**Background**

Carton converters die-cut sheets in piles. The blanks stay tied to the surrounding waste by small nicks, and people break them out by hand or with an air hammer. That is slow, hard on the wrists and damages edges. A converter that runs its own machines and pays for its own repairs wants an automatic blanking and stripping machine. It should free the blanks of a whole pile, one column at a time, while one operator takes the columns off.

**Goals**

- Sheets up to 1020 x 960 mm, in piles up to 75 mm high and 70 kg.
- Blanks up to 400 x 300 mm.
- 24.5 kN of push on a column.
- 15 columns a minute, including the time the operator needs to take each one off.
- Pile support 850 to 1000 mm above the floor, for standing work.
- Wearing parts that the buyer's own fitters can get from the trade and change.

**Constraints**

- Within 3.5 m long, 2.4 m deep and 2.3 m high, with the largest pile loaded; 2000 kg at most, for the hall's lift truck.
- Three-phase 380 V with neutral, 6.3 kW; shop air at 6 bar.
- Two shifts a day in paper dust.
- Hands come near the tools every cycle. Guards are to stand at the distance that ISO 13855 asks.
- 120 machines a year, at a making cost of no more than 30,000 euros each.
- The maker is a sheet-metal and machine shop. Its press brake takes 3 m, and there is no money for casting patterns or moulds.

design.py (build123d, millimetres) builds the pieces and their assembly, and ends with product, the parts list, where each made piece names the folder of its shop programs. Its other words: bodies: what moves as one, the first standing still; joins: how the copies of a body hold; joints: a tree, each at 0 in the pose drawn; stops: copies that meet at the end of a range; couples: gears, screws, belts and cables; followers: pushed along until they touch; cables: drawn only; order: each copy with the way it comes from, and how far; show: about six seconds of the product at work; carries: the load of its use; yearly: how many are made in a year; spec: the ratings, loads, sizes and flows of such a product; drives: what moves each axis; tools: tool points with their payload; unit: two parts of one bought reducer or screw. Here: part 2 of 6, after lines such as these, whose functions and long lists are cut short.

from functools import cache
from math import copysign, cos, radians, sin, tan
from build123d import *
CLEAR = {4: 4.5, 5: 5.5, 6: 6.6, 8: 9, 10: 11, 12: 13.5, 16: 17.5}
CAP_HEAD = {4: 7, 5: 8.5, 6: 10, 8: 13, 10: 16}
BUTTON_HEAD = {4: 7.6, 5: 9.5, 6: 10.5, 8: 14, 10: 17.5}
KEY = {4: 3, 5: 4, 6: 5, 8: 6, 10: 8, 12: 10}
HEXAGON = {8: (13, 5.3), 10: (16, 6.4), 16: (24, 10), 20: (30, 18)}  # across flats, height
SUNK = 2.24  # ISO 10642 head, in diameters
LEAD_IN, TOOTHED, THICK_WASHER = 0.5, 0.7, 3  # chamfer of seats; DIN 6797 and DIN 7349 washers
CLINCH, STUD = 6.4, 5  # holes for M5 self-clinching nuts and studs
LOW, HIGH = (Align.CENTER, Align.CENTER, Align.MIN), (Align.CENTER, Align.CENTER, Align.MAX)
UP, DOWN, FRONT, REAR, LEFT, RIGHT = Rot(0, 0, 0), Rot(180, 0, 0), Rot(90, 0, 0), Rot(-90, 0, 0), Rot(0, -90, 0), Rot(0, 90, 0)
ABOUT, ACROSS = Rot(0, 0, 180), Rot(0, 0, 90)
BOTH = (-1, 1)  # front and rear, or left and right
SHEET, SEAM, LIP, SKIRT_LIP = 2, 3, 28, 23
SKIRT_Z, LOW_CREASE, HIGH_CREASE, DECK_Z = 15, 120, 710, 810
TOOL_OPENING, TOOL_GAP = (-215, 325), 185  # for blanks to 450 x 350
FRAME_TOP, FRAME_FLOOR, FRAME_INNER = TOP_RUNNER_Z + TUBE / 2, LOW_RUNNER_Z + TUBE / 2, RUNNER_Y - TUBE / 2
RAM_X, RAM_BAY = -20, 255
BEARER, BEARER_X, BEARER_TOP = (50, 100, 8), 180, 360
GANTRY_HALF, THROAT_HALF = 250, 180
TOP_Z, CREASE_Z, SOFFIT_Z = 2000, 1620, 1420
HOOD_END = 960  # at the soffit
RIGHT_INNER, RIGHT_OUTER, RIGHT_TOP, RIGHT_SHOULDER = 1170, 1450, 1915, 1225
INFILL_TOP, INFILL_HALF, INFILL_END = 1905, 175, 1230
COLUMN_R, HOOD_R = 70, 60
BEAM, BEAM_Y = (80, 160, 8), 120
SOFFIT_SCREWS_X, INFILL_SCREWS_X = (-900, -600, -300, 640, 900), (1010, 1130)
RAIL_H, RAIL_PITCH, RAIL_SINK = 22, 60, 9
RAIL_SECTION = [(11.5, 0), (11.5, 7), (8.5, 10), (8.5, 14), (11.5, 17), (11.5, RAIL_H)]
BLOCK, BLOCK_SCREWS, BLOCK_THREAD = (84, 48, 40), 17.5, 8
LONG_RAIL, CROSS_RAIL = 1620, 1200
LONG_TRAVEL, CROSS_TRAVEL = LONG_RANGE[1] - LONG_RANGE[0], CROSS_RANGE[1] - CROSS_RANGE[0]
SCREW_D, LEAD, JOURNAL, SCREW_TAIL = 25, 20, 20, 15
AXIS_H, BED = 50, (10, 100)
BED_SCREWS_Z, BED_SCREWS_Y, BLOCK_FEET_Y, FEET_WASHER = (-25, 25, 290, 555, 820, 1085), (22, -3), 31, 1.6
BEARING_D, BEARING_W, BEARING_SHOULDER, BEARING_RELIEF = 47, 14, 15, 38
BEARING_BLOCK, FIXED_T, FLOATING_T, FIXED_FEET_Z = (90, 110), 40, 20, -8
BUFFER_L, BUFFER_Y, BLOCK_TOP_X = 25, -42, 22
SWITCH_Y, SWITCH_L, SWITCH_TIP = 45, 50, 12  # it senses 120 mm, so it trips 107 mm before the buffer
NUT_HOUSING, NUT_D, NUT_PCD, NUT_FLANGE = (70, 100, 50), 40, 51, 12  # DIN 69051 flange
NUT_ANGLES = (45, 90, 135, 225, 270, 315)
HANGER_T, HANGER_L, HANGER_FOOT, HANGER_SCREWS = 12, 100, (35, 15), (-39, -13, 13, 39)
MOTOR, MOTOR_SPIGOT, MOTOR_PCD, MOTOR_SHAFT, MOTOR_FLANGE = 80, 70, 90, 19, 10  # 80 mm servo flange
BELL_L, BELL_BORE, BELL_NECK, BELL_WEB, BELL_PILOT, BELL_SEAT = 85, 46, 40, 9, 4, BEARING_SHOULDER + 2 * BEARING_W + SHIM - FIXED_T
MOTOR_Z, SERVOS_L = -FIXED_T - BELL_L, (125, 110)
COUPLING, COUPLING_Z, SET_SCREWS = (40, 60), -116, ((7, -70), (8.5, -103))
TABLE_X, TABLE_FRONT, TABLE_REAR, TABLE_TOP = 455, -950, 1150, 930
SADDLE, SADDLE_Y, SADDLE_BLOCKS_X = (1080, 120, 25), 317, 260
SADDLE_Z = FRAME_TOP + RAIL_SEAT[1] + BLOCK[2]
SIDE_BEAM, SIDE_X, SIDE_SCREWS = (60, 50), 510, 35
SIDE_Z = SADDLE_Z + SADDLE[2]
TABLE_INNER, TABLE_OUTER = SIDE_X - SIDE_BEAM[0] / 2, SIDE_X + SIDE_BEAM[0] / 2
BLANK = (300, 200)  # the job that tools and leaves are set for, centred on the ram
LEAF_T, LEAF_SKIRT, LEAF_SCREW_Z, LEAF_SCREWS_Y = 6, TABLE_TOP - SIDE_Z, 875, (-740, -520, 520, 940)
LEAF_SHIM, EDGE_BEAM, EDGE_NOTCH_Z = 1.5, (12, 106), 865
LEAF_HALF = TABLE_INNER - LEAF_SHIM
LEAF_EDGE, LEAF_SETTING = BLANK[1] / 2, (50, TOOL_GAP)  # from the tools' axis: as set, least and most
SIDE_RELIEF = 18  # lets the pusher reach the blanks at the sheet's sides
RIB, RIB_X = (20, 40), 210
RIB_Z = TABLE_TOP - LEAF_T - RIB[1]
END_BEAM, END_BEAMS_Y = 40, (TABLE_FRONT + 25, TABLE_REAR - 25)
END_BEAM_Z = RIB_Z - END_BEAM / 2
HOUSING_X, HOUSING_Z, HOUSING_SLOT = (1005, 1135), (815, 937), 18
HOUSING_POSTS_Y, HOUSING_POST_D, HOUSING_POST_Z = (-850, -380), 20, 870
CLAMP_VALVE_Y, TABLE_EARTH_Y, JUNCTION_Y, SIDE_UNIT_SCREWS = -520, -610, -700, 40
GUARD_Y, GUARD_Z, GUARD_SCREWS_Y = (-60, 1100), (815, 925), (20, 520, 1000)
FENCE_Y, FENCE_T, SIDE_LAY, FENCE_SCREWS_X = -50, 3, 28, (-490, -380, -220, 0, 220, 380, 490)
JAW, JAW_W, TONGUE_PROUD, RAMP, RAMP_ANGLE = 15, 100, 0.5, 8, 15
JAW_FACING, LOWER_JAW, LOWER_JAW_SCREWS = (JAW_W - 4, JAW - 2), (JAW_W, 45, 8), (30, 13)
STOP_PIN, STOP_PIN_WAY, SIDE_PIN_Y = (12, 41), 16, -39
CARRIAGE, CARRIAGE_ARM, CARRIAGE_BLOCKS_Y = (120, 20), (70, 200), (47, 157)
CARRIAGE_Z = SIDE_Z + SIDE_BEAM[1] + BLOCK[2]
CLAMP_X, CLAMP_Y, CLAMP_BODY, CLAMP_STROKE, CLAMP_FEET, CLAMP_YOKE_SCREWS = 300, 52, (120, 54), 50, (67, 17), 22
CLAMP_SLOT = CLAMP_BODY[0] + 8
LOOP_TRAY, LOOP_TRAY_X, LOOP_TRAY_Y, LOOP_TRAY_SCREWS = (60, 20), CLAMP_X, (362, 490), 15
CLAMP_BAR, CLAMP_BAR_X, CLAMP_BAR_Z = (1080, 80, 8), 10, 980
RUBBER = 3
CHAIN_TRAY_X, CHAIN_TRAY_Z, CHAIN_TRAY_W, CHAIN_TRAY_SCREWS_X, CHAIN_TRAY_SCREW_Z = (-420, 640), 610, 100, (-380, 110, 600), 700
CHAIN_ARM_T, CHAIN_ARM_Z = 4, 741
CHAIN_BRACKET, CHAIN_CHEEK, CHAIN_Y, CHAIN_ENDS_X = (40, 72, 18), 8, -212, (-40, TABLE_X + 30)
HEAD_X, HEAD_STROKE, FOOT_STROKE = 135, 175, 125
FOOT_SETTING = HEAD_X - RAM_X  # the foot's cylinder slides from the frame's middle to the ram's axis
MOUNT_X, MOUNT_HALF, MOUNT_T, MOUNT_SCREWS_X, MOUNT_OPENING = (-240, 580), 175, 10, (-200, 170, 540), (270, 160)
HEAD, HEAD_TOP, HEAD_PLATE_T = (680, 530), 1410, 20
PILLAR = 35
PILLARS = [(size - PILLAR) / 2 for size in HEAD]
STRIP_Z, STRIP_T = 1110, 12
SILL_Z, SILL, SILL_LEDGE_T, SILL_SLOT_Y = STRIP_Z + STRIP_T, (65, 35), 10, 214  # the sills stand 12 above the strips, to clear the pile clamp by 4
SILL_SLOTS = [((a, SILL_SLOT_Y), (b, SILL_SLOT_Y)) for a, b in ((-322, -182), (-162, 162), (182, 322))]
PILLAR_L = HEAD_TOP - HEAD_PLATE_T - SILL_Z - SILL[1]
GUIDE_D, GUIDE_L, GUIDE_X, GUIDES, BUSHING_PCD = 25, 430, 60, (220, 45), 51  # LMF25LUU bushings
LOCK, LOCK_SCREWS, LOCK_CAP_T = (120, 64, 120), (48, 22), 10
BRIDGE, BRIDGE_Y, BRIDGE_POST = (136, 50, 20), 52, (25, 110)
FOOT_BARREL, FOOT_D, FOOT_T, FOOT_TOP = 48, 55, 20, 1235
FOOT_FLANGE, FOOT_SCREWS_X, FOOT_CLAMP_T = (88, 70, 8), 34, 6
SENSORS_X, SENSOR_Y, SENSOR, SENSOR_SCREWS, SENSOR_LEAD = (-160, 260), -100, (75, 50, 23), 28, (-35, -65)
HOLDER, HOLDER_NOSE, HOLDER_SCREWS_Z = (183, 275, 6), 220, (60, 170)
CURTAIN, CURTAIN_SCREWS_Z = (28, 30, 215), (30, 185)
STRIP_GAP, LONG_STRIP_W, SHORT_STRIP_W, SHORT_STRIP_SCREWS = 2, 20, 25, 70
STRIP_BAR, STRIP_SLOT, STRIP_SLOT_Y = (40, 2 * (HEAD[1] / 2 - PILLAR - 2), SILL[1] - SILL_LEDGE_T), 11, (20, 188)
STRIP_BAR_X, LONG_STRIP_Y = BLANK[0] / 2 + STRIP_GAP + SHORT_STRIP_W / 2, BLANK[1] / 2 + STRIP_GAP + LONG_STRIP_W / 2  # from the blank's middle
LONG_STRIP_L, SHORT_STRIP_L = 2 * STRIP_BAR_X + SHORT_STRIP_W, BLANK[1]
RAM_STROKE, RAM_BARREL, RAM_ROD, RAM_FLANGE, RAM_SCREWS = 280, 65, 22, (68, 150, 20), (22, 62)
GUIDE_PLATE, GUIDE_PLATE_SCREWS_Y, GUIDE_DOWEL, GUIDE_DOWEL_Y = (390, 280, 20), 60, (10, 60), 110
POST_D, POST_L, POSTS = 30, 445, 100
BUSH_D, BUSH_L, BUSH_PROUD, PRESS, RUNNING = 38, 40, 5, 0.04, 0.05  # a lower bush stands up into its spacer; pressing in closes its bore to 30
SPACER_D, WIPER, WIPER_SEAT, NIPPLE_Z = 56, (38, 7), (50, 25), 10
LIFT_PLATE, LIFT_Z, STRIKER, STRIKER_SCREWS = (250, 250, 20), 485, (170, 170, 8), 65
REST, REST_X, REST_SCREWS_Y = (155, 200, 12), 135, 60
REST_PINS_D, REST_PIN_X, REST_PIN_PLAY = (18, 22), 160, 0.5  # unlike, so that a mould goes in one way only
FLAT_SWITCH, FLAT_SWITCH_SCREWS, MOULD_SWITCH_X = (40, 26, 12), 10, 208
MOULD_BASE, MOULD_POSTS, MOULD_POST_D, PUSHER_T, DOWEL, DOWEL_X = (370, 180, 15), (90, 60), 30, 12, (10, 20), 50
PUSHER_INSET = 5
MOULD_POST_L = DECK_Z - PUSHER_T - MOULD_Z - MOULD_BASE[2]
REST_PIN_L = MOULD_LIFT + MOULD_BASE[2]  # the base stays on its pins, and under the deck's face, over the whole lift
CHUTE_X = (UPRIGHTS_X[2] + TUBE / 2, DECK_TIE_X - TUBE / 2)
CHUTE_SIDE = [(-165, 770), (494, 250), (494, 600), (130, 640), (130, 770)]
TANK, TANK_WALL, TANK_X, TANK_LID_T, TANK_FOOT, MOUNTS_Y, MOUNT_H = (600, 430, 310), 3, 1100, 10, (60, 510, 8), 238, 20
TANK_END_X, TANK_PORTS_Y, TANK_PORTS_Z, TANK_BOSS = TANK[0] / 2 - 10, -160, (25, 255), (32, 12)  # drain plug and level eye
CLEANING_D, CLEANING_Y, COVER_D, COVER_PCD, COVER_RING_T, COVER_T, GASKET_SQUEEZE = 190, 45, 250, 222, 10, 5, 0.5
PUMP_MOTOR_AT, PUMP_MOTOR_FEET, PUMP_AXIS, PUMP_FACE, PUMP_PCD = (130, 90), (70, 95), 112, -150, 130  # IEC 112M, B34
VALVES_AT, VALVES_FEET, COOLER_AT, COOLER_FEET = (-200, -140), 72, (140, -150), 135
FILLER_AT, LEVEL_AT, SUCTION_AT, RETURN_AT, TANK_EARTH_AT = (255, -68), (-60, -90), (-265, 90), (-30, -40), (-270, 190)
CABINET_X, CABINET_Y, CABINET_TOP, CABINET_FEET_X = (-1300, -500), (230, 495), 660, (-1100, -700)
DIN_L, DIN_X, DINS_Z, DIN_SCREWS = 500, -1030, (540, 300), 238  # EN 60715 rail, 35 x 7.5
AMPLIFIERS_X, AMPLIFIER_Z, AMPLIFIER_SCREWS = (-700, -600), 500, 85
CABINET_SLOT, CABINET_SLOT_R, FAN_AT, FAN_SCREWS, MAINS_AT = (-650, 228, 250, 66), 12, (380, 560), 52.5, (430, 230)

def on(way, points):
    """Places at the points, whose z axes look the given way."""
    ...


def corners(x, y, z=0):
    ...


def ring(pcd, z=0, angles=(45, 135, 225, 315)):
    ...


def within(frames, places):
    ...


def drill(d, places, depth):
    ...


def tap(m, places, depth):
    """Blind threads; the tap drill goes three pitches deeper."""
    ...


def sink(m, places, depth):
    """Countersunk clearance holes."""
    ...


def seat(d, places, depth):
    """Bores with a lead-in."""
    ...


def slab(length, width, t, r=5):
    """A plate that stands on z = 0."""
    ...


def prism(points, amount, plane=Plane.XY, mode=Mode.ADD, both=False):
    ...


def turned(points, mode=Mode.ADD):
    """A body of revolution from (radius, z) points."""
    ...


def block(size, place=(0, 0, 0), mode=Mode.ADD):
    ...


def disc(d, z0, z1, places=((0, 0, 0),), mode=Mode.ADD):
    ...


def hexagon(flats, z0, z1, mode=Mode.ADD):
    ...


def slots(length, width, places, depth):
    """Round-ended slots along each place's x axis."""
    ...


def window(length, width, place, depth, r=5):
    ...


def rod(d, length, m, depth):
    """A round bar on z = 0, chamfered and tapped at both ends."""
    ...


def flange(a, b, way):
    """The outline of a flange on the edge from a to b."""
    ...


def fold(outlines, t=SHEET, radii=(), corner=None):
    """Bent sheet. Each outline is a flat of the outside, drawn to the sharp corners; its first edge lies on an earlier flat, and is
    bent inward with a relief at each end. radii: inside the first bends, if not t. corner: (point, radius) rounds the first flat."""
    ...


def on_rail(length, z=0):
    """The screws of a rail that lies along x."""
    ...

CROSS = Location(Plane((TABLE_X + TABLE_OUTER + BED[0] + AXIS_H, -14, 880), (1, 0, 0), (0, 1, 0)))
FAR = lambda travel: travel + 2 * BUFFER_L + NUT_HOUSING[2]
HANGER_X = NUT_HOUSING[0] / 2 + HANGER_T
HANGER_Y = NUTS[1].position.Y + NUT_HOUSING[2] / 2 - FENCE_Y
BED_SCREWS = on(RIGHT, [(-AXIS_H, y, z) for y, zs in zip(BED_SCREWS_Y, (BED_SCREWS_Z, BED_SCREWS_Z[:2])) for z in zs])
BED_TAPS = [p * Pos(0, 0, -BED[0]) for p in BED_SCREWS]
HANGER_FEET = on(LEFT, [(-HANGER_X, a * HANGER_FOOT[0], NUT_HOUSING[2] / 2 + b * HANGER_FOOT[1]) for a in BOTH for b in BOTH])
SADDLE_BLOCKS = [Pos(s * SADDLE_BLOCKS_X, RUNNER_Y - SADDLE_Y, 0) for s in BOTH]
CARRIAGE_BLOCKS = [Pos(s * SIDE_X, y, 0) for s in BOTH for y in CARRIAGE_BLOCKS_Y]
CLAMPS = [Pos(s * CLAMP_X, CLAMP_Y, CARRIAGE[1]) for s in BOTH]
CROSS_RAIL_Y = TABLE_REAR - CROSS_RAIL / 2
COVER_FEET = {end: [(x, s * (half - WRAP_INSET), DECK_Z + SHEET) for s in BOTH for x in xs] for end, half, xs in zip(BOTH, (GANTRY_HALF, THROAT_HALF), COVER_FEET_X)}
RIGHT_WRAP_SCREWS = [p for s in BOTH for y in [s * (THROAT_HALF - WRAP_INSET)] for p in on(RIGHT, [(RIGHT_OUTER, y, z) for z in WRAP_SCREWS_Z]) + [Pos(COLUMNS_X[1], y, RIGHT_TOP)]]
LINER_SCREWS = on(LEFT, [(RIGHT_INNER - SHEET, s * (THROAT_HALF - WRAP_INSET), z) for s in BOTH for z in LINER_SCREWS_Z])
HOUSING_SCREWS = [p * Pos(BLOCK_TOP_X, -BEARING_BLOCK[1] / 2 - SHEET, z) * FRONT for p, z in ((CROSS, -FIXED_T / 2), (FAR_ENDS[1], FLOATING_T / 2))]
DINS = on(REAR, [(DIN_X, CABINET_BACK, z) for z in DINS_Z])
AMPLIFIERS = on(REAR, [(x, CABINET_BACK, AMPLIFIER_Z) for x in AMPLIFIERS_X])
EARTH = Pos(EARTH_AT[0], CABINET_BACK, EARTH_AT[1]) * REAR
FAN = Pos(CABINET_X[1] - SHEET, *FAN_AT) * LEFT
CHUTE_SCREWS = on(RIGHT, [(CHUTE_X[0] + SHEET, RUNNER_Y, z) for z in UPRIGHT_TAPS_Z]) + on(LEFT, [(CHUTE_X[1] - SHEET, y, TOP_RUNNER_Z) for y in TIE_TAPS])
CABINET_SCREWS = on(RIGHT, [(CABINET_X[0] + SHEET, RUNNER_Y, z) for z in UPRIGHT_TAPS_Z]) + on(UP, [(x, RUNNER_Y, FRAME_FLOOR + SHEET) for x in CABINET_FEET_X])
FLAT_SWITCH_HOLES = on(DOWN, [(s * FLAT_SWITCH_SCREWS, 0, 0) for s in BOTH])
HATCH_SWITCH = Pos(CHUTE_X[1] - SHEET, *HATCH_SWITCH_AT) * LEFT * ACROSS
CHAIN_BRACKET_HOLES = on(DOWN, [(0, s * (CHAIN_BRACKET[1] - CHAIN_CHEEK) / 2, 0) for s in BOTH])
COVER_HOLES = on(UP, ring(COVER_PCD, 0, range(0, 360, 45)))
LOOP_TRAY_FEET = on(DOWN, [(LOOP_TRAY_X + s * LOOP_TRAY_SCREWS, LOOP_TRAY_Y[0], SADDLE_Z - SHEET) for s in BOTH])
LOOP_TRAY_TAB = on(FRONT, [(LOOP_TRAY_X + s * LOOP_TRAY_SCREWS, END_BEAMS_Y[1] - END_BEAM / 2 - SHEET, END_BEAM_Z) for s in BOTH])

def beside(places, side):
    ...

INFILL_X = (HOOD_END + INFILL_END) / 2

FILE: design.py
@cache
def make_infill(side):
    with BuildPart() as part:
        edge = lambda z: [(x - INFILL_X, side * INFILL_HALF, z - SOFFIT_Z) for x in (HOOD_END, INFILL_END)]
        low, high, inward = edge(SOFFIT_Z), edge(INFILL_TOP), (0, -side * (INFILL_HALF - 1), 0)
        fold([low + high[::-1], flange(*low, inward), flange(*high, inward)])
        drill(CLEAR[5], on(DOWN, [(x - INFILL_X, side * BEAM_Y, 0) for x in INFILL_SCREWS_X]), SHEET)
    return part.part


@cache
def make_right_cover(side):
    """Face of the upright column, with lips for wrap, liner and deck."""
    y, top, outer, inward = side * THROAT_HALF, RIGHT_TOP - SHEET, RIGHT_OUTER - SHEET, (0, -side * LIP, 0)
    with BuildPart() as part:
        fold([[(RIGHT_INNER, y, DECK_Z), (outer, y, DECK_Z), (outer, y, top), (RIGHT_SHOULDER, y, top), (RIGHT_INNER, y, SOFFIT_Z)],
              flange((RIGHT_INNER, y, DECK_Z + 1), (RIGHT_INNER, y, SOFFIT_Z - 1), inward),
              flange((outer, y, DECK_Z + 40), (outer, y, top - COLUMN_R - 10), inward),
              flange((RIGHT_SHOULDER + 20, y, top), (outer - COLUMN_R - 10, y, top), inward),
              flange((RIGHT_INNER + 30, y, DECK_Z), (outer - 18, y, DECK_Z), (0, -side * (LIP - 2), 0))], corner=((outer, y, top), COLUMN_R - SHEET))
        drill(CLINCH, beside(RIGHT_WRAP_SCREWS + LINER_SCREWS, side), 2 * SHEET)
        drill(CLEAR[4], beside(on(UP, COVER_FEET[1]), side), SHEET)
    return part.part


LINER = Pos(RIGHT_INNER, 0, (DECK_Z + SOFFIT_Z) / 2) * LEFT


@cache
def make_liner():
    """The upright column's inner wall."""
    with BuildPart() as part:
        slab(SOFFIT_Z - DECK_Z - 2, 2 * (THROAT_HALF - SHEET), SHEET, 2)
        drill(CLEAR[5], within([LINER.inverse()], LINER_SCREWS), SHEET)
    return part.part


@cache
def make_right_wrap():
    with BuildPart() as part:
        knee = [(RIGHT_OUTER, s * THROAT_HALF, RIGHT_TOP) for s in BOTH]
        fold([flange(*knee, (0, 0, DECK_Z + 1 - RIGHT_TOP)), flange(*knee, (RIGHT_SHOULDER - RIGHT_OUTER, 0, 0))], radii=[COLUMN_R - SHEET])
        drill(CLEAR[5], RIGHT_WRAP_SCREWS, SHEET)
    return part.part


# ================================================================ screw drives: both slides share these pieces
@cache
def make_drive_bed(travel, screwed):
    """The long one is welded on and planed with the rail seats; the cross one is screwed to the beam that carries its rail."""
    with BuildPart() as part:
        block((*BED, FIXED_T + FAR(travel) + FLOATING_T), (-AXIS_H - BED[0] / 2, 0, -FIXED_T))
        drill(8, on(RIGHT, [(-AXIS_H, s * BLOCK_FEET_Y, z) for z in (FIXED_FEET_Z, FAR(travel) + FLOATING_T / 2) for s in BOTH]), BED[0])
        if screwed:
            sink(8, BED_SCREWS, BED[0])
    return part.part


def bearing_block(z0, t, feet_z):
    """What both blocks have: outline, shaft way, bolt holes with play for aligning, and threads for buffer, limit switch and housing."""
    with BuildSketch(Plane.XY.offset(z0)) as outline:
        with Locations((BEARING_BLOCK[0] / 2 - AXIS_H, 0)):
            RectangleRounded(*BEARING_BLOCK, 4)
    extrude(outline.sketch, t)
    drill(BEARING_RELIEF, [UP], t)
    drill(6, [Pos(0, BUFFER_Y, 0)], t)
    drill(12, [Pos(0, SWITCH_Y, 0)], t)  # M12 x 1
    drill(CLEAR[8], on(LEFT, [(-AXIS_H, s * BLOCK_FEET_Y, feet_z) for s in BOTH]), BEARING_BLOCK[0])
    tap(5, [Pos(BLOCK_TOP_X, -BEARING_BLOCK[1] / 2, z0 + t / 2) * FRONT], 10)


@cache
def make_fixed_block():
    with BuildPart() as part:
        bearing_block(-FIXED_T, FIXED_T, FIXED_FEET_Z)
        seat(BEARING_D, [Pos(0, 0, -FIXED_T) * DOWN], FIXED_T - BEARING_SHOULDER)
        tap(6, on(DOWN, ring(MOTOR_PCD, -FIXED_T)), 17)
    return part.part


@cache
def make_floating_block():
    with BuildPart() as part:
        bearing_block(0, FLOATING_T, FLOATING_T / 2)
        seat(BEARING_D, [DOWN], BEARING_W + 1)
    return part.part


@cache
def make_motor_bell():
    """Centres the motor on the outer bearing ring, which it also clamps."""
    with BuildPart() as part:
        slab(MOTOR, MOTOR, BELL_L, 4)
        drill(BELL_NECK, [UP], BELL_L)
        drill(BELL_BORE, [DOWN], BELL_L - BELL_WEB)
        seat(MOTOR_SPIGOT, [DOWN], BELL_PILOT)
        seat(BEARING_D, [Pos(0, 0, BELL_L)], BELL_SEAT)
        drill(CLEAR[8], on(UP, ring(MOTOR_PCD)), BELL_L)
        drill(12, on(RIGHT, [(MOTOR / 2, 0, z - MOTOR_Z) for _, z in SET_SCREWS]), MOTOR / 2)
    return part.part


@cache
def make_nut_housing():
    with BuildPart() as part:
        slab(*NUT_HOUSING, r=4)
        seat(NUT_D, [DOWN], NUT_HOUSING[2])
        tap(6, on(DOWN, ring(NUT_PCD, 0, NUT_ANGLES)), 15)
        tap(6, [p * Pos(0, 0, -HANGER_T) for p in HANGER_FEET], 15)
    return part.part


@cache
def make_hanger(rise):
    """Ties a nut housing to the saddle or the carriage above it."""
    with BuildPart() as part:
        with BuildSketch(Plane.YZ.offset(-HANGER_X)):
            with Locations(((NUT_HOUSING[1] / 2 - rise - 10) / 2, NUT_HOUSING[2] / 2)):
                RectangleRounded(NUT_HOUSING[1] / 2 + rise + 10, HANGER_L, 5)
            with Locations(*[(NUT_HOUSING[1] / 2, NUT_HOUSING[2] / 2 + s * HANGER_L / 2) for s in BOTH]):
                RectangleRounded(2 * NUT_HOUSING[1] + 12, HANGER_L - NUT_HOUSING[2] + 4, 4, mode=Mode.SUBTRACT)
        extrude(amount=HANGER_T)
        sink(6, HANGER_FEET, HANGER_T)
        drill(CLEAR[8], on(LEFT, [(-HANGER_X, -rise, NUT_HOUSING[2] / 2 + z) for z in HANGER_SCREWS]), HANGER_T)
    return part.part


@cache
def make_chain_tray():
    with BuildPart() as part:
        wall, lip = [[(x, y, 0) for x in CHAIN_TRAY_X] for y in (0, CHAIN_TRAY_W)]
        fold([wall + lip[::-1], flange(*lip, (0, 0, 30)), flange(*wall, (0, 0, CHAIN_TRAY_SCREW_Z + 15 - CHAIN_TRAY_Z))])
        drill(CLEAR[6], on(FRONT, [(x, 0, CHAIN_TRAY_SCREW_Z - CHAIN_TRAY_Z) for x in CHAIN_TRAY_SCREWS_X]), SHEET)
        drill(CLEAR[4], within([Pos(CHAIN_ENDS_X[0], CHAIN_Y + FRAME_INNER, 0)], CHAIN_BRACKET_HOLES), SHEET)
    return part.part


@cache
def make_chain_arm():
    """Hangs from the front saddle and tows the energy chain; the cables are tied through its slots."""
    with BuildPart() as part:
        knee = [(s * HANGER_L / 2, 0, 0) for s in BOTH]
        fold([flange(*knee, (0, 0, SIDE_Z - CHAIN_ARM_Z)), flange(*knee, (0, 90, 0))], CHAIN_ARM_T)
        drill(CLEAR[8], on(FRONT, [(x, 0, SIDE_Z - SADDLE[2] / 2 - CHAIN_ARM_Z) for x in HANGER_SCREWS[::3]]), CHAIN_ARM_T)
        slots(12, 5, on(UP, [(-30, y) for y in (26, 44, 62)]), CHAIN_ARM_T)
        drill(CLEAR[4], within([Pos(CHAIN_ENDS_X[1] - TABLE_X, CHAIN_Y + SADDLE_Y - SADDLE[1] / 2, 0)], CHAIN_BRACKET_HOLES), CHAIN_ARM_T)
    return part.part


# ================================================================ cross table
@cache
def make_saddle():
    with BuildPart() as part:
        block(SADDLE)
        drill(CLEAR[6], within(SADDLE_BLOCKS, on(UP, corners(BLOCK_SCREWS, BLOCK_SCREWS))), SADDLE[2])
        sink(8, on(DOWN, corners(SIDE_X, SIDE_SCREWS) + [(s * RIB_X, 0, 0) for s in BOTH]), SADDLE[2])
        tap(8, on(FRONT, [(x, -SADDLE[1] / 2, SADDLE[2] / 2) for x in HANGER_SCREWS]), 20)
        tap(6, within([Pos(0, -SADDLE_Y, SHEET - SADDLE_Z)], LOOP_TRAY_FEET), 12)
    return part.part


@cache
def make_side_beam(side):
    """The right one carries the cross drive, the left one the guard."""
    out, inside = (RIGHT, LEFT)[::side]
    face = lambda way, s, ys, z: on(way, [(s * side * SIDE_BEAM[0] / 2, y, z - SIDE_Z) for y in ys])
    with BuildPart() as part:
        block((SIDE_BEAM[0], TABLE_REAR - TABLE_FRONT, SIDE_BEAM[1]), (0, (TABLE_FRONT + TABLE_REAR) / 2, 0))
        tap(6, on(UP, [(0, CROSS_RAIL_Y + y, SIDE_BEAM[1]) for y, _, _ in on_rail(CROSS_RAIL)]), 14)
        tap(8, on(DOWN, [(0, a * SADDLE_Y + b * SIDE_SCREWS, 0) for a in BOTH for b in BOTH]), 17)
        sink(12, face(out, 1, END_BEAMS_Y, END_BEAM_Z), SIDE_BEAM[0])
        tap(6, face(inside, -1, LEAF_SCREWS_Y, LEAF_SCREW_Z), 16)
        block((2 * SIDE_RELIEF, 2 * TOOL_GAP, SIDE_BEAM[1]), (-side * SIDE_BEAM[0] / 2, 0, 0), Mode.SUBTRACT)
        if side > 0:
            tap(8, within([Pos(-TABLE_X - SIDE_X, 0, -SIDE_Z) * CROSS], BED_TAPS), 17)
            tap(6, face(out, 1, [TABLE_EARTH_Y], HOUSING_POST_Z), 12)
            sink(8, face(inside, -1, HOUSING_POSTS_Y, HOUSING_POST_Z), SIDE_BEAM[0])
            tap(5, face(out, 1, [y + s * SIDE_UNIT_SCREWS for y in (CLAMP_VALVE_Y, JUNCTION_Y) for s in BOTH], HOUSING_POST_Z), 11)
        else:
            tap(5, face(out, 1, GUARD_SCREWS_Y, HOUSING_POST_Z), 11)
    return part.part


@cache
def make_end_beam():
    with BuildPart() as part:
        Box(2 * TABLE_INNER, END_BEAM, END_BEAM)
        tap(12, [Pos(-TABLE_INNER, 0, 0) * LEFT, Pos(TABLE_INNER, 0, 0) * RIGHT], 23)
        sink(8, on(DOWN, [(s * RIB_X, 0, -END_BEAM / 2) for s in BOTH]), END_BEAM)
        tap(6, within([Pos(0, SHEET - END_BEAMS_Y[1], -END_BEAM_Z)], LOOP_TRAY_TAB), 12)
    return part.part


@cache
def make_rib(side):
    near = TOOL_GAP + EDGE_BEAM[0] + 3
    ends = (TABLE_FRONT, -near) if side < 0 else (near, TABLE_REAR - 5)
    with BuildPart() as part:
        block((RIB[0], ends[1] - ends[0], RIB[1]), (0, sum(ends) / 2, 0))
        tap(8, on(DOWN, [(0, side * SADDLE_Y, 0), (0, END_BEAMS_Y[side > 0], 0)]), 28)
    return part.part


@cache
def make_rib_post():
    with BuildPart() as part:
        block((*RIB, RIB_Z - SIDE_Z))
        drill(CLEAR[8], [UP], RIB_Z - SIDE_Z)
    return part.part


@cache
def make_leaf(side):
    """Its skirts stand on a saddle and its face on the ribs; it is set by its slots so that its edge carries the waste under the long strip.
    The clamp's cylinders and tongues run in the rear one"""
    least, most = LEAF_SETTING
    near, far = side * LEAF_EDGE, (TABLE_FRONT + 8, TABLE_REAR - 5)[side > 0]
    skirt_end = END_BEAMS_Y[side > 0] - side * (END_BEAM / 2 + 5 + most - LEAF_EDGE)
    with BuildPart() as part:
        skirts = [flange((s * LEAF_HALF, near, 0), (s * LEAF_HALF, skirt_end, 0), (0, 0, -LEAF_SKIRT)) for s in BOTH]
        fold([flange((-LEAF_HALF, near, 0), (LEAF_HALF, near, 0), (0, far - near, 0)), *skirts], LEAF_T, radii=[2 * LEAF_T] * 2)
        reach = (FENCE_Y + CLAMP_Y + CROSS_TRAVEL + CLAMP_BODY[1] / 2 + 10 if side > 0 else JAW + RAMP + 3 - FENCE_Y) + LEAF_EDGE - least
        for s in BOTH:
            window(CLAMP_SLOT if side > 0 else JAW_W + 8, reach, Pos(s * CLAMP_X, side * reach / 2, 0), LEAF_T, 10 if side > 0 else 3)
        middles = [y + side * (LEAF_EDGE - (least + most) / 2) for y in LEAF_SCREWS_Y if y * side > 0]
        slots(most - least + CLEAR[6], CLEAR[6], on(RIGHT * ACROSS, [(s * LEAF_HALF, y, LEAF_SCREW_Z - TABLE_TOP) for s in BOTH for y in middles]), LEAF_T)
    return part.part


@cache
def make_edge_beam():
    """Welded under a leaf's edge from skirt to skirt, where the head lands; the clamp passes through its notches"""
    (t, depth), end, bend = EDGE_BEAM, LEAF_HALF - LEAF_T, 2 * LEAF_T
    half = [(end - bend, 0), (end, -bend), (end, -depth)]
    with BuildPart() as part:
        prism(half + [(-x, z) for x, z in half[::-1]], t / 2, Plane.XZ, both=True)
        for s in BOTH:
            window(CLAMP_SLOT, 2 * (TABLE_TOP - LEAF_T - EDGE_NOTCH_Z), Pos(s * CLAMP_X, 0, 0) * FRONT, t, 10)
    return part.part


@cache
def make_loop_tray():
    """Carries the clamp's hoses from the rear saddle to the end beam"""
    xs, end, z = [LOOP_TRAY_X + s * LOOP_TRAY[0] / 2 for s in BOTH], END_BEAMS_Y[1] - END_BEAM / 2, SADDLE_Z - SHEET
    rear = [(x, end, z) for x in xs]
    with BuildPart() as part:
        lips = [flange((x, LOOP_TRAY_Y[1], z), (x, end - 40, z), (0, 0, LOOP_TRAY[1])) for x in xs]
        fold([flange(*rear, (0, LOOP_TRAY_Y[0] - 15 - end, 0)), flange(*rear, (0, 0, END_BEAM_Z + 15 - z)), *lips])
        drill(CLEAR[6], LOOP_TRAY_FEET + LOOP_TRAY_TAB, SHEET)
    return part.part


@cache
def make_side_guard():
    with BuildPart() as part:
        slab(GUARD_Z[1] - GUARD_Z[0], GUARD_Y[1] - GUARD_Y[0], SHEET)
        drill(CLEAR[5], on(UP, [(HOUSING_POST_Z - sum(GUARD_Z) / 2, y - sum(GUARD_Y) / 2) for y in GUARD_SCREWS_Y]), SHEET)
    return part.part


HOUSING = Pos(HOUSING_X[1], 0, HOUSING_Z[0])


@cache
def make_drive_housing():
    """Open toward the table, where the hanger runs."""
    with BuildPart() as part:
        low, high = [[(0, y, z) for y in (TABLE_FRONT + SHEET, TABLE_REAR - SHEET)] for z in (0, HOUSING_Z[1] - HOUSING_Z[0])]
        width = HOUSING_X[1] - HOUSING_X[0]
        fold([low + high[::-1], flange(*high, (HOUSING_SLOT - width, 0, 0)), flange(*low, (-width, 0, 0))])
        drill(CLEAR[5], within([HOUSING.inverse()], HOUSING_SCREWS), SHEET)
        drill(CLEAR[8], on(RIGHT, [(0, y, HOUSING_POST_Z - HOUSING_Z[0]) for y in HOUSING_POSTS_Y]), SHEET)
    return part.part


@cache
def make_housing_cap():
    with BuildPart() as part:
        slab(HOUSING_X[1] - HOUSING_X[0], HOUSING_Z[1] - HOUSING_Z[0], SHEET, 2 * SHEET)
    return part.part


@cache
def make_housing_post():
    with BuildPart() as part:
        rod(HOUSING_POST_D, HOUSING_X[1] - SHEET - TABLE_X - TABLE_OUTER, 8, 22)
    return part.part


# ================================================================ cross slide and pile clamp
CARRIAGE_RIGHT = CROSS.position.X - HANGER_X - TABLE_X
FENCE_HALF, TONGUE_TOP = SIDE_X + FENCE_T + 2, TABLE_TOP + TONGUE_PROUD - CARRIAGE_Z
TONGUE_TIP = TONGUE_TOP - RAMP * tan(radians(RAMP_ANGLE))
LOWER_JAWS, LOWER_JAW_HOLES = [Pos(s * CLAMP_X, 0, 0) for s in BOTH], on(DOWN, [(s * LOWER_JAW_SCREWS[0], LOWER_JAW_SCREWS[1], 0) for s in BOTH])


@cache
def make_carriage():
    """A bar behind the fence, with an arm over each rail."""
    left, right, arm = -TABLE_OUTER, CARRIAGE_RIGHT, TABLE_OUTER - CARRIAGE_ARM[0]
    with BuildPart() as part:
        with BuildSketch() as outline:
            Polygon((left, FENCE_T), (right, FENCE_T), (right, CARRIAGE_ARM[1]), (arm, CARRIAGE_ARM[1]), (arm, CARRIAGE[0]),
                    (-arm, CARRIAGE[0]), (-arm, CARRIAGE_ARM[1]), (left, CARRIAGE_ARM[1]), align=None)
            fillet(outline.vertices(), 10)
        extrude(amount=CARRIAGE[1])
        for clamp in CLAMPS:
            window(CLAMP_BODY[0] + 2, CLAMP_BODY[1] + 2, clamp, CARRIAGE[1], 4)
            window(STOP_PIN_WAY, 2 * (STOP_PIN[0] + 2), Pos(clamp.position.X, 0, 0), CARRIAGE[1], 6)
        drill(6, within(CLAMPS, on(UP, corners(*CLAMP_FEET))), CARRIAGE[1])
        drill(CLEAR[6], within(CARRIAGE_BLOCKS, on(UP, corners(BLOCK_SCREWS, BLOCK_SCREWS))), CARRIAGE[1])
        drill(6, within(LOWER_JAWS, LOWER_JAW_HOLES), CARRIAGE[1])
        tap(4, on(FRONT, [(x, FENCE_T, CARRIAGE[1] / 2) for x in FENCE_SCREWS_X]), 11)
        tap(8, on(RIGHT, [(right, HANGER_Y + y, CARRIAGE[1] / 2) for y in HANGER_SCREWS]), 20)
    return part.part


@cache
def make_fence():
    """Back stop and side lay of the pile, notched for the clamp's fingers and stop pins."""
    low, top = TABLE_TOP + 1 - CARRIAGE_Z, CLAMP_BAR_Z + CLAMP_BAR[2] - CARRIAGE_Z
    finger, pin = CLAMP_BAR_Z - 1 - CARRIAGE_Z, CLAMP_BAR_Z - STOP_PIN[1] - 1 - CARRIAGE_Z
    steps = [(JAW_W / 2 + 2, top), (JAW_W / 2 + 2, finger), (STOP_PIN_WAY / 2, finger), (STOP_PIN_WAY / 2, pin)]
    notches = [(c * CLAMP_X + x, z) for c in BOTH[::-1] for x, z in steps + [(-x, z) for x, z in steps[::-1]]]
    wall = [(x, FENCE_T, z) for x, z in [(-FENCE_HALF, low), (FENCE_HALF, low), (FENCE_HALF, top), *notches, (-FENCE_HALF, top)]]
    with BuildPart() as part:
        fold([wall, flange(*wall[1:3], (0, -SIDE_LAY, 0))], FENCE_T)
        sink(4, on(FRONT, [(x, 0, CARRIAGE[1] / 2) for x in FENCE_SCREWS_X]), FENCE_T)
    return part.part


@cache
def make_lower_jaw():
    """Its tongue runs in the rear leaf's slot, with a ramp that starts below the leaf's face"""
    width, depth, t = LOWER_JAW
    tip, heel = -JAW - RAMP, FENCE_T + 0.5
    with BuildPart() as part:
        prism([(tip, -t), (tip + depth, -t), (tip + depth, 0), (heel, 0), (heel, TONGUE_TOP), (-JAW, TONGUE_TOP), (tip, TONGUE_TIP)], width / 2, Plane.YZ, both=True)
        sink(6, within([Pos(0, 0, -t)], LOWER_JAW_HOLES), t)
    return part.part


STOP_PINS = [(s * CLAMP_X, STOP_PIN[0] / 2) for s in BOTH] + [(FENCE_HALF - FENCE_T + STOP_PIN[0] / 2, SIDE_PIN_Y)]  # flush with fence and side lay
CLAMP_BAR_SCREWS = [(a * CLAMP_X + b * CLAMP_YOKE_SCREWS, CLAMP_Y) for a in BOTH for b in BOTH]


@cache
def make_clamp_bar():
    """Runs behind the fence; a finger reaches over each tongue, and an arm round the side lay."""
    (left, right), back = [CLAMP_BAR_X + s * CLAMP_BAR[0] / 2 for s in BOTH], FENCE_T + 2
    fingers = [(c * CLAMP_X + s * JAW_W / 2, y) for c in BOTH for s in BOTH for y in (back, -JAW)[::-s]]
    arm, tip, half = FENCE_HALF + 3, STOP_PINS[-1][0] - 13, 11
    with BuildPart() as part:
        with BuildSketch() as outline:
            Polygon((left, back), *fingers, (arm, back), (arm, SIDE_PIN_Y + half), (tip, SIDE_PIN_Y + half), (tip, SIDE_PIN_Y - half), (right, SIDE_PIN_Y - half),
                    (right, CLAMP_BAR[1]), (left, CLAMP_BAR[1]), align=None)
            fillet(outline.vertices(), 2)
        extrude(amount=CLAMP_BAR[2])
        sink(6, on(UP, [(x, y, CLAMP_BAR[2]) for x, y in CLAMP_BAR_SCREWS + STOP_PINS]), CLAMP_BAR[2])
    return part.part


@cache
def make_stop_pin():
    """Hangs from the clamp bar, and backs the sheets above the fence while the clamp is open"""
    with BuildPart() as part:
        rod(*STOP_PIN, 6, 11)
    return part.part


@cache
def make_facing(length, width):
    """Rubber that is bonded under a jaw or a strip."""
    with BuildPart() as part:
        slab(length, width, RUBBER, 2)
    return part.part


# ================================================================ head
MOUNT_CENTRE = sum(MOUNT_X) / 2
GUIDE_PLACES = within([Pos(GUIDE_X - HEAD_X, 0, 0)], on(UP, corners(*GUIDES)))
BRIDGE_PLACES = [Pos(-FOOT_SETTING, s * BRIDGE_Y, 0) for s in BOTH]
FOOT_SCREW_PLACES = [Pos(s * FOOT_SCREWS_X, 0, 0) for s in BOTH]
LOCK_SCREW_PLACES = on(UP, corners(*LOCK_SCREWS))
SENSOR_PLACES = [Pos(x, SENSOR_Y, 0) for x in SENSORS_X]


@cache
def make_mounting_plate():
    axis = Pos(HEAD_X - MOUNT_CENTRE, 0, 0)
    with BuildPart() as part:
        slab(MOUNT_X[1] - MOUNT_X[0], 2 * MOUNT_HALF, MOUNT_T)
        window(*MOUNT_OPENING, Pos(GUIDE_X - MOUNT_CENTRE, 0, 0), MOUNT_T, 15)
        drill(GUIDE_D + 3, within([axis], GUIDE_PLACES), MOUNT_T)
        drill(8, within(within([axis], GUIDE_PLACES), LOCK_SCREW_PLACES), MOUNT_T)
        sink(8, on(DOWN, [(x - MOUNT_CENTRE, s * BEAM_Y, 0) for x in MOUNT_SCREWS_X for s in BOTH]), MOUNT_T)
    return part.part


@cache
def make_lock_cap():
    """Lies on two rod locks and carries their rods' bushings"""
    rods = [Pos(0, s * GUIDES[1], 0) for s in BOTH]
    with BuildPart() as part:
        slab(LOCK[0], 2 * GUIDES[1] + LOCK[1], LOCK_CAP_T)
        drill(GUIDE_D + 3, rods, LOCK_CAP_T)
        drill(5, within(rods, on(UP, ring(BUSHING_PCD))), LOCK_CAP_T)
        drill(CLEAR[8], within(rods, LOCK_SCREW_PLACES), LOCK_CAP_T)
    return part.part


@cache
def make_head_plate():
    with BuildPart() as part:
        slab(*HEAD, HEAD_PLATE_T)
        slots(FOOT_SETTING + 2 * FOOT_SCREWS_X + 6, FOOT_BARREL + 3, [Pos(-FOOT_SETTING / 2, 0, 0)], HEAD_PLATE_T)  # its ends stop the foot's screws
        drill(12, [Pos(*SENSOR_LEAD)], HEAD_PLATE_T)  # M12 x 1.5 gland of the sensors' lead
        drill(5, within(SENSOR_PLACES, [Pos(s * SENSOR_SCREWS, 0, 0) for s in BOTH]), HEAD_PLATE_T)
        sink(10, on(UP, corners(*PILLARS, HEAD_PLATE_T)) + within(GUIDE_PLACES + BRIDGE_PLACES, [DOWN]), HEAD_PLATE_T)
    return part.part


@cache
def make_pillar():
    with BuildPart() as part:
        block((PILLAR, PILLAR, PILLAR_L))
        tap(10, [DOWN, Pos(0, 0, PILLAR_L)], 32)
        drill(6, on(RIGHT, [(0, 0, z) for z in HOLDER_SCREWS_Z]), PILLAR)
    return part.part


@cache
def make_sill():
    """The pressing frame's bottom bar; the ram's force presses the strip bars up against its ledge, whose slots set them to the blank's width"""
    outer, under = HEAD[1] / 2, SILL[1] - SILL_LEDGE_T
    inner, step = outer - SILL[0], outer - PILLAR
    with BuildPart() as part:
        prism([(inner, under), (step, under), (step, 0), (outer, 0), (outer, SILL[1]), (inner, SILL[1])], HEAD[0] / 2, Plane.YZ, both=True)
        for (a, y), (b, _) in SILL_SLOTS:
            slots(b - a + STRIP_SLOT, STRIP_SLOT, [Pos((a + b) / 2, y, SILL[1])], SILL[1])
        sink(10, on(DOWN, [(s * PILLARS[0], PILLARS[1], 0) for s in BOTH]), SILL[1])
    return part.part


STRIP_BAR_SLOTS = [((0, s * STRIP_SLOT_Y[0]), (0, s * STRIP_SLOT_Y[1])) for s in BOTH]

@cache
def make_strip_bar():
    """Its inner edge is flush with the short strip's. Its slots set the strips to the blank's depth."""
    with BuildPart() as part:
        block(STRIP_BAR, ((STRIP_BAR[0] - SHORT_STRIP_W) / 2, 0, 0))
        with BuildSketch():
            for a, b in STRIP_BAR_SLOTS:
                SlotCenterPoint((Vector(a) + Vector(b)) / 2, b, STRIP_SLOT)
        extrude(amount=STRIP_BAR[2], mode=Mode.SUBTRACT)
        drill(10, [Pos(0, s * SILL_SLOT_Y, 0) for s in BOTH], STRIP_BAR[2])
    return part.part


@cache
def make_long_strip():
    """Full height between the bars; its ends bear under them."""
    half = [(LONG_STRIP_L / 2, 0), (LONG_STRIP_L / 2, STRIP_T), (BLANK[0] / 2 - 5, STRIP_T), (BLANK[0] / 2 - 5, STRIP_T + STRIP_BAR[2])]
    with BuildPart() as part:
        with BuildSketch(Plane.XZ) as outline:
            Polygon(*half, *[(-x, z) for x, z in half[::-1]], align=None)
            fillet([v for v in outline.vertices() if abs(v.X) < BLANK[0] / 2], 5)
        extrude(amount=LONG_STRIP_W / 2, both=True)
        drill(10, [Pos(s * STRIP_BAR_X, 0, 0) for s in BOTH], STRIP_T)
    return part.part


@cache
def make_short_strip():
    with BuildPart() as part:
        block((SHORT_STRIP_L, SHORT_STRIP_W, STRIP_T))
        drill(10, [Pos(s * SHORT_STRIP_SCREWS, 0, 0) for s in BOTH], STRIP_T)
    return part.part


@cache
def make_bridge_post():
    with BuildPart() as part:
        rod(*BRIDGE_POST, 10, 27)
    return part.part


@cache
def make_bridge():
    """Stands on the ram's axis, and leads the head cylinder's force past the foot's cylinder"""
    with BuildPart() as part:
        block(BRIDGE)
        drill(20, [UP], BRIDGE[2])  # M20 x 1.5
        sink(10, on(UP, [(s * BRIDGE_Y, 0, BRIDGE[2]) for s in BOTH]), BRIDGE[2])
    return part.part


@cache
def make_foot_clamp():
    """Two screws draw it and the foot cylinder's flange against the head plate"""
    with BuildPart() as part:
        slab(*FOOT_FLANGE[:2], FOOT_CLAMP_T)
        drill(FOOT_BARREL + 3, [UP], FOOT_CLAMP_T)
        drill(CLEAR[6], FOOT_SCREW_PLACES, FOOT_CLAMP_T)
    return part.part


HOLDER_Y = HEAD[1] / 2 - PILLAR + 2
CURTAIN_Y = HOLDER_Y + HOLDER[0] - CURTAIN[1] / 2


@cache
def make_curtain_holder():
    """Carries a light curtain 135 outside the sill. The slots let the front ones hang as low as the strips, and the rear ones clear the pile clamp."""
    reach, height, t = HOLDER
    with BuildPart() as part:
        with BuildSketch(Plane.YZ) as outline:
            Polygon((HOLDER_Y, 0), (HOLDER_Y + reach, 0), (HOLDER_Y + reach, HOLDER_NOSE), (HEAD[1] / 2, height), (HOLDER_Y, height), align=None)
            fillet(outline.vertices(), 5)
        extrude(amount=t / 2, both=True)
        slots(STRIP_T + CLEAR[6], CLEAR[6], on(RIGHT, [(0, PILLARS[1], SILL[1] + z + STRIP_T / 2) for z in HOLDER_SCREWS_Z]), t)
        drill(CLEAR[5], on(RIGHT, [(0, CURTAIN_Y, z) for z in CURTAIN_SCREWS_Z]), t)
    return part.part


@cache
def make_centre_foot():
    with BuildPart() as part:
        turned([(0, 0), (FOOT_D / 2 - 1, 0), (FOOT_D / 2, 1), (FOOT_D / 2, FOOT_T - 1), (FOOT_D / 2 - 1, FOOT_T), (0, FOOT_T)])
        drill(12, [UP], FOOT_T)
    return part.part


@cache
def make_foot_facing():
    with BuildPart() as part:
        disc(FOOT_D - 2, 0, RUBBER)
    return part.part


# ================================================================ ram and mould
POST_PLACES = on(UP, corners(POSTS, POSTS))


@cache
def make_guide_plate(upper):
    t = GUIDE_PLATE[2]
    with BuildPart() as part:
        slab(*GUIDE_PLATE)
        seat(BUSH_D, on(UP, corners(POSTS, POSTS, t)), t)
        drill(GUIDE_DOWEL[0] - 0.02, [Pos(0, s * GUIDE_DOWEL_Y, 0) for s in BOTH], t)
        if upper:
            drill(52, [UP], t)
            sink(10, on(UP, corners(*RAM_SCREWS, t)), t)
        else:
            slots(RAM_BARREL + 18, RAM_BARREL + 2, [Pos(0, 8, 0) * ACROSS], t)
            drill(10, on(UP, corners(*RAM_SCREWS)), t)
            sink(8, on(UP, corners(BEARER_X, GUIDE_PLATE_SCREWS_Y, t)), t)
    return part.part


@cache
def make_collar(d, height, greased=False):
    """Pressed over a bush. The lower one spaces the two guide plates and holds grease for both bushes; the upper one holds a wiper."""
    bore = BUSH_D / 2
    with BuildPart() as part:
        turned([(bore, LEAD_IN), (bore + LEAD_IN, 0), (d / 2, 0), (d / 2, height), (bore + LEAD_IN, height), (bore, height - LEAD_IN)])
        if greased:
            drill(6, [Pos(d / 2, 0, NIPPLE_Z) * RIGHT], d / 2)
    return part.part


@cache
def make_lift_plate():
    with BuildPart() as part:
        slab(*LIFT_PLATE, r=15)
        sink(12, on(UP, corners(POSTS, POSTS, LIFT_PLATE[2]) + [(0, 0, LIFT_PLATE[2])]), LIFT_PLATE[2])
        drill(6, on(UP, corners(STRIKER_SCREWS, STRIKER_SCREWS)), LIFT_PLATE[2])
    return part.part


@cache
def make_striker_plate():
    """Picks the mould up by its two dowels."""
    with BuildPart() as part:
        slab(*STRIKER)
        drill(DOWEL[0] + 1, [Pos(s * DOWEL_X, 0, 0) for s in BOTH], STRIKER[2])
        sink(6, on(UP, corners(STRIKER_SCREWS, STRIKER_SCREWS, STRIKER[2])), STRIKER[2])
    return part.part


@cache
def make_mould_rest():
    centre = REST_X + REST[0] / 2
    with BuildPart() as part:
        slab(*REST)
        sink(8, on(UP, [(RAM_BAY - centre, s * REST_SCREWS_Y, REST[2]) for s in BOTH]), REST[2])
        sink(10, [Pos(REST_PIN_X - centre, 0, 0) * DOWN], REST[2])
        sink(4, within([Pos(MOULD_SWITCH_X - centre, 0, 0)], FLAT_SWITCH_HOLES), REST[2])
    return part.part


@cache
def make_rest_pin(d):
    with BuildPart() as part:
        rod(d, REST_PIN_L, 10, 26)
    return part.part


@cache
def make_mould_base():
    with BuildPart() as part:
        slab(*MOULD_BASE, r=10)
        for s, d in zip(BOTH, REST_PINS_D):
            seat(d + REST_PIN_PLAY, [Pos(s * REST_PIN_X, 0, 0) * DOWN], MOULD_BASE[2])
        drill(DOWEL[0] - 0.02, [Pos(s * DOWEL_X, 0, 0) for s in BOTH], MOULD_BASE[2])
        sink(10, on(DOWN, corners(*MOULD_POSTS)), MOULD_BASE[2])
    return part.part


@cache
def make_mould_post():
    with BuildPart() as part:
        rod(MOULD_POST_D, MOULD_POST_L, 10, 30)
    return part.part


@cache
def make_pusher():
    """A little smaller than the blank."""
    with BuildPart() as part:
        slab(BLANK[0] - 2 * PUSHER_INSET, BLANK[1] - 2 * PUSHER_INSET, PUSHER_T, 8)
        sink(10, on(UP, corners(*MOULD_POSTS, PUSHER_T)), PUSHER_T)
    return part.part


# ================================================================ waste chute, oil tank and cabinet
@cache
def make_waste_chute():
    with BuildPart() as part:
        sides = [[(x, y, z) for y, z in CHUTE_SIDE] for x in CHUTE_X]
        fold([sides[0][:2] + sides[1][1::-1], *sides])
        drill(CLEAR[6], CHUTE_SCREWS, SHEET)
        drill(CLEAR[4], within([HATCH_SWITCH], FLAT_SWITCH_HOLES), SHEET + 1)
        drill(7, [HATCH_SWITCH], SHEET + 1)
    return part.part


@cache
def make_tank_trough():
    with BuildPart() as part:
        front, rear = [[(a * TANK[0] / 2, s * TANK[1] / 2, 0) for a in BOTH] for s in BOTH]
        fold([front + rear[::-1], flange(*front, (0, 0, TANK[2])), flange(*rear, (0, 0, TANK[2]))], TANK_WALL)
    return part.part


@cache
def make_tank_end(ports):
    with BuildPart() as part:
        slab(TANK[2] - TANK_WALL, TANK[1] - 2 * TANK_WALL, TANK_WALL, TANK_WALL)
        if ports:
            drill(22, [Pos((TANK[2] + TANK_WALL) / 2 - z, TANK_PORTS_Y, 0) for z in TANK_PORTS_Z], TANK_WALL)
            drill(CLEANING_D, [Pos(0, CLEANING_Y, 0)], TANK_WALL)
    return part.part


@cache
def make_cover_disc(t, hole, bore=0):
    """The weld ring, gasket or cover of the tank's cleaning opening (ISO 4413)."""
    with BuildPart() as part:
        disc(COVER_D, 0, t)
        drill(hole, COVER_HOLES, t)
        if bore:
            drill(bore, [UP], t)
    return part.part


@cache
def make_tank_foot():
    with BuildPart() as part:
        block(TANK_FOOT)
        drill(CLEAR[8], [Pos(0, s * MOUNTS_Y, 0) for s in BOTH], TANK_FOOT[2])
    return part.part


@cache
def make_tank_lid():
    with BuildPart() as part:
        slab(TANK[0], TANK[1] + 20, TANK_LID_T)
        drill(10, within([Pos(*PUMP_MOTOR_AT)], on(UP, corners(*PUMP_MOTOR_FEET))), TANK_LID_T)
        drill(8, [Pos(x + s * feet, y, 0) for (x, y), feet in ((VALVES_AT, VALVES_FEET), (COOLER_AT, COOLER_FEET)) for s in BOTH], TANK_LID_T)
        drill(20, [Pos(*FILLER_AT), Pos(*LEVEL_AT)], TANK_LID_T)  # M20 x 1.5
        drill(6, [Pos(*TANK_EARTH_AT)], TANK_LID_T)
        drill(24, [Pos(*SUCTION_AT), Pos(*RETURN_AT)], TANK_LID_T)  # M24 x 1.5
    return part.part


@cache
def make_cabinet():
    """Its walls widen past the bends and meet at the corners, which are sealed."""
    (x0, x1), (y0, y1), z0, z1, gap = CABINET_X, CABINET_Y, FRAME_FLOOR, CABINET_TOP, 7
    edges = [[(x0 + gap, y0, z), (x1 - gap, y0, z)] for z in (z0, z1)] + [[(x, y0, z0 + gap), (x, y0, z1 - gap)] for x in (x0, x1)]
    walls = []
    for k, (a, b) in enumerate((Vector(a), Vector(b)) for a, b in edges):
        out, root, rim = (b - a).normalized() * (gap - (0.3 if k < 2 else SHEET + 0.8)), Vector(0, gap, 0), Vector(0, y1 - y0, 0)
        walls.append([a, b, b + root, b + root + out, b + rim + out, a + rim - out, a + root - out, a + root])
    with BuildPart() as part:
        fold([[(x0, y0, z0), (x1, y0, z0), (x1, y0, z1), (x0, y0, z1)], *walls])
        window(*CABINET_SLOT[2:], Pos(CABINET_SLOT[0], y0, CABINET_SLOT[1]) * REAR, SHEET, CABINET_SLOT_R)
        drill(CLINCH, [EARTH] + within(DINS, [Pos(s * DIN_SCREWS, 0, 0) for s in BOTH]) + within(AMPLIFIERS, [Pos(0, s * AMPLIFIER_SCREWS, 0) for s in BOTH]), SHEET)
        drill(CLEAR[6], CABINET_SCREWS, SHEET)
        drill(110, [FAN], SHEET)
        drill(CLEAR[4], within([FAN], on(UP, corners(FAN_SCREWS, FAN_SCREWS))), SHEET)
        drill(25.5, [Pos(x0, *MAINS_AT) * LEFT], SHEET)
    return part.part


# ================================================================ bought: fasteners
def shank(m, length):
    return [(m / 2, -length + 0.6), (m / 2 - 0.6, -length), (0, -length)]


@cache
def make_cap_screw(m, length):
    with BuildPart() as part:
        r = CAP_HEAD[m] / 2
        turned([(0, m), (0.9 * r, m), (r, 0.9 * m), (r, 0), (m / 2, 0), *shank(m, length)])
        hexagon(KEY[m], 0.45 * m, m, Mode.SUBTRACT)
    return part.part


@cache
def make_button_screw(m, length):
    with BuildPart() as part:
        r, high = BUTTON_HEAD[m] / 2, 0.55 * m
        turned([(0, high), (0.42 * r, high), (0.9 * r, 0.4 * high), (r, 0.15 * high), (r, 0), (m / 2, 0), *shank(m, length)])
        hexagon(KEY[m] - 1, 0.2 * m, high, Mode.SUBTRACT)
    return part.part


@cache
def make_sunk_screw(m, length):
    with BuildPart() as part:
        turned([(0, 0), (SUNK * m / 2, 0), (m / 2, (1 - SUNK) * m / 2), *shank(m, length)])
        hexagon(KEY[m] - 1 - (m > 8), -0.44 * m, 0, Mode.SUBTRACT)
    return part.part


@cache
def make_set_screw(m, length):
    with BuildPart() as part:
        turned([(0, 0), (m / 2, 0), *shank(m, length)])
        hexagon(m / 2, -0.4 * length, 0, Mode.SUBTRACT)
    return part.part


@cache
def make_bolt(m, length):
    with BuildPart() as part:
        turned([(0, 0), (m / 2, 0), *shank(m, length)])
        hexagon(HEXAGON[m][0], 0, HEXAGON[m][1])
    return part.part


@cache
def make_nut(m, flats, height):
    with BuildPart() as part:
        hexagon(flats, 0, height)
        drill(m, [UP], height)
    return part.part


@cache
def make_ring(bore, outside, width):
    """A washer, or one ring of a bearing."""
    with BuildPart() as part:
        disc(outside, 0, width)
        drill(bore, [UP], width)
    return part.part


@cache
def make_clinch_nut():
    with BuildPart() as part:
        turned([(2.5, -0.9), (CLINCH / 2, -0.9), (CLINCH / 2, 0), (4.35, 0), (4.35, 2), (2.5, 2)])
    return part.part


@cache
def make_clinch_stud(length):
    with BuildPart() as part:
        turned([(0, 0), (STUD / 2, 0), (STUD / 2, length - 0.6), (STUD / 2 - 0.6, length), (0, length)])
    return part.part


@cache
def make_dowel(d, length):
    with BuildPart() as part:
        r = d / 2
        turned([(0, 0), (r - 1, 0), (r, 1), (r, length - 1), (r - 1, length), (0, length)])
    return part.part


@cache
def make_thumb_screw():
    with BuildPart() as part:
        turned([(0, 11.5), (10, 11.5), (10, 7.5), (5, 7.5), (5, 0), (2.5, 0), *shank(5, 10)])
    return part.part


@cache
def make_grease_nipple():
    with BuildPart() as part:
        turned([(0, 10), (2, 10), (3.25, 8), (2.4, 5.5), (3, 3), (3, 0), *shank(6, 5.5)])
        hexagon(7, 0, 3)
    return part.part


@cache
def make_levelling_foot():
    with BuildPart() as part:
        turned([(0, 0), (40, 0), (40, 8), (18, 18), (10, 18), (10, 100), (0, 100)])
        hexagon(24, 18, 30)
    return part.part


@cache
def make_rubber_mount(d, length, m, stud, female=0):
    with BuildPart() as part:
        disc(d, 0, length)
        disc(m, -stud, 0)
        if female:
            drill(m, [Pos(0, 0, length)], female)
    return part.part


# ================================================================ bought: guides and screw drives
def rail_section(play=0):
    half = [(y + play, z + play * (z == RAIL_H)) for y, z in RAIL_SECTION]
    return half + [(-y, z) for y, z in half[::-1]]


@cache
def make_rail(length):
    with BuildPart() as part:
        prism(rail_section(), length / 2, Plane.YZ, both=True)
        drill(7, on(UP, on_rail(length)), RAIL_H)
        drill(11, on(UP, on_rail(length, RAIL_H)), RAIL_SINK)
    return part.part


@cache
def make_shaft(d, length, m, depth):
    """Hardened and ground, with a thread in each end."""
    with BuildPart() as part:
        rod(d - RUNNING, length, m, depth)
    return part.part


@cache
def make_guide_block():
    """Steel body between two end caps with wipers."""
    with BuildPart() as part:
        block((58, BLOCK[1], BLOCK[2] - 5.5), (0, 0, 5.5))
        block((BLOCK[0], BLOCK[1] - 2, BLOCK[2] - 7), (0, 0, 5.5))
        prism(rail_section(0.03), BLOCK[0], Plane.YZ, Mode.SUBTRACT, both=True)
        drill(6, on(UP, corners(BLOCK_SCREWS, BLOCK_SCREWS, BLOCK[2])), BLOCK_THREAD)
    return part.part


LOCK_NUT = 10
BEARINGS_Z = -BEARING_SHOULDER - 2 * BEARING_W


@cache
def make_ball_screw(travel):
    """Ends machined for the bearings, their M20 x 1 lock nuts and the coupling."""
    far, neck = FAR(travel), BEARINGS_Z - LOCK_NUT - 2
    steps = [(SCREW_TAIL, -82, neck), (JOURNAL, neck, -BEARING_SHOULDER), (SCREW_D, -BEARING_SHOULDER, far), (JOURNAL, far, far + BEARING_W + LOCK_NUT + 2)]
    with BuildPart() as part:
        for step in steps:
            disc(*step)
        flat, z = SET_SCREWS[0]
        block((4, SCREW_TAIL, 12), (flat + 2, 0, z - 6), Mode.SUBTRACT)
    return part.part


@cache
def make_ball_nut():
    with BuildPart() as part:
        disc(62, -NUT_FLANGE, 0)
        with Locations((0, 0, -NUT_FLANGE)):
            Box(48, 62, NUT_FLANGE, align=LOW, mode=Mode.INTERSECT)
        disc(NUT_D - 0.03, 0, 68)
        drill(SCREW_D + 0.06, [UP], 68)
        drill(CLEAR[6], on(UP, ring(NUT_PCD, 0, NUT_ANGLES)), NUT_FLANGE)
    return part.part


@cache
def make_lock_nut():
    with BuildPart() as part:
        disc(28, 0, 2)
        disc(32, 2, LOCK_NUT)
        drill(JOURNAL, [UP], LOCK_NUT)
        with PolarLocations(16, 4):
            Box(4, 4, 2 * LOCK_NUT + 2, mode=Mode.SUBTRACT)
    return part.part


@cache
def make_coupling():
    with BuildPart() as part:
        d, length = COUPLING
        disc(d, 0, length)
        drill(MOTOR_SHAFT, [DOWN], 28)
        drill(SCREW_TAIL, [Pos(0, 0, length)], 28)
        turned([(d / 2 - 1, 23), (d / 2, 23), (d / 2, 37), (d / 2 - 1, 37)], Mode.SUBTRACT)
        drill(6, on(RIGHT, [(d / 2, 0, z - COUPLING_Z) for _, z in SET_SCREWS]), d / 2 - 4)
    return part.part
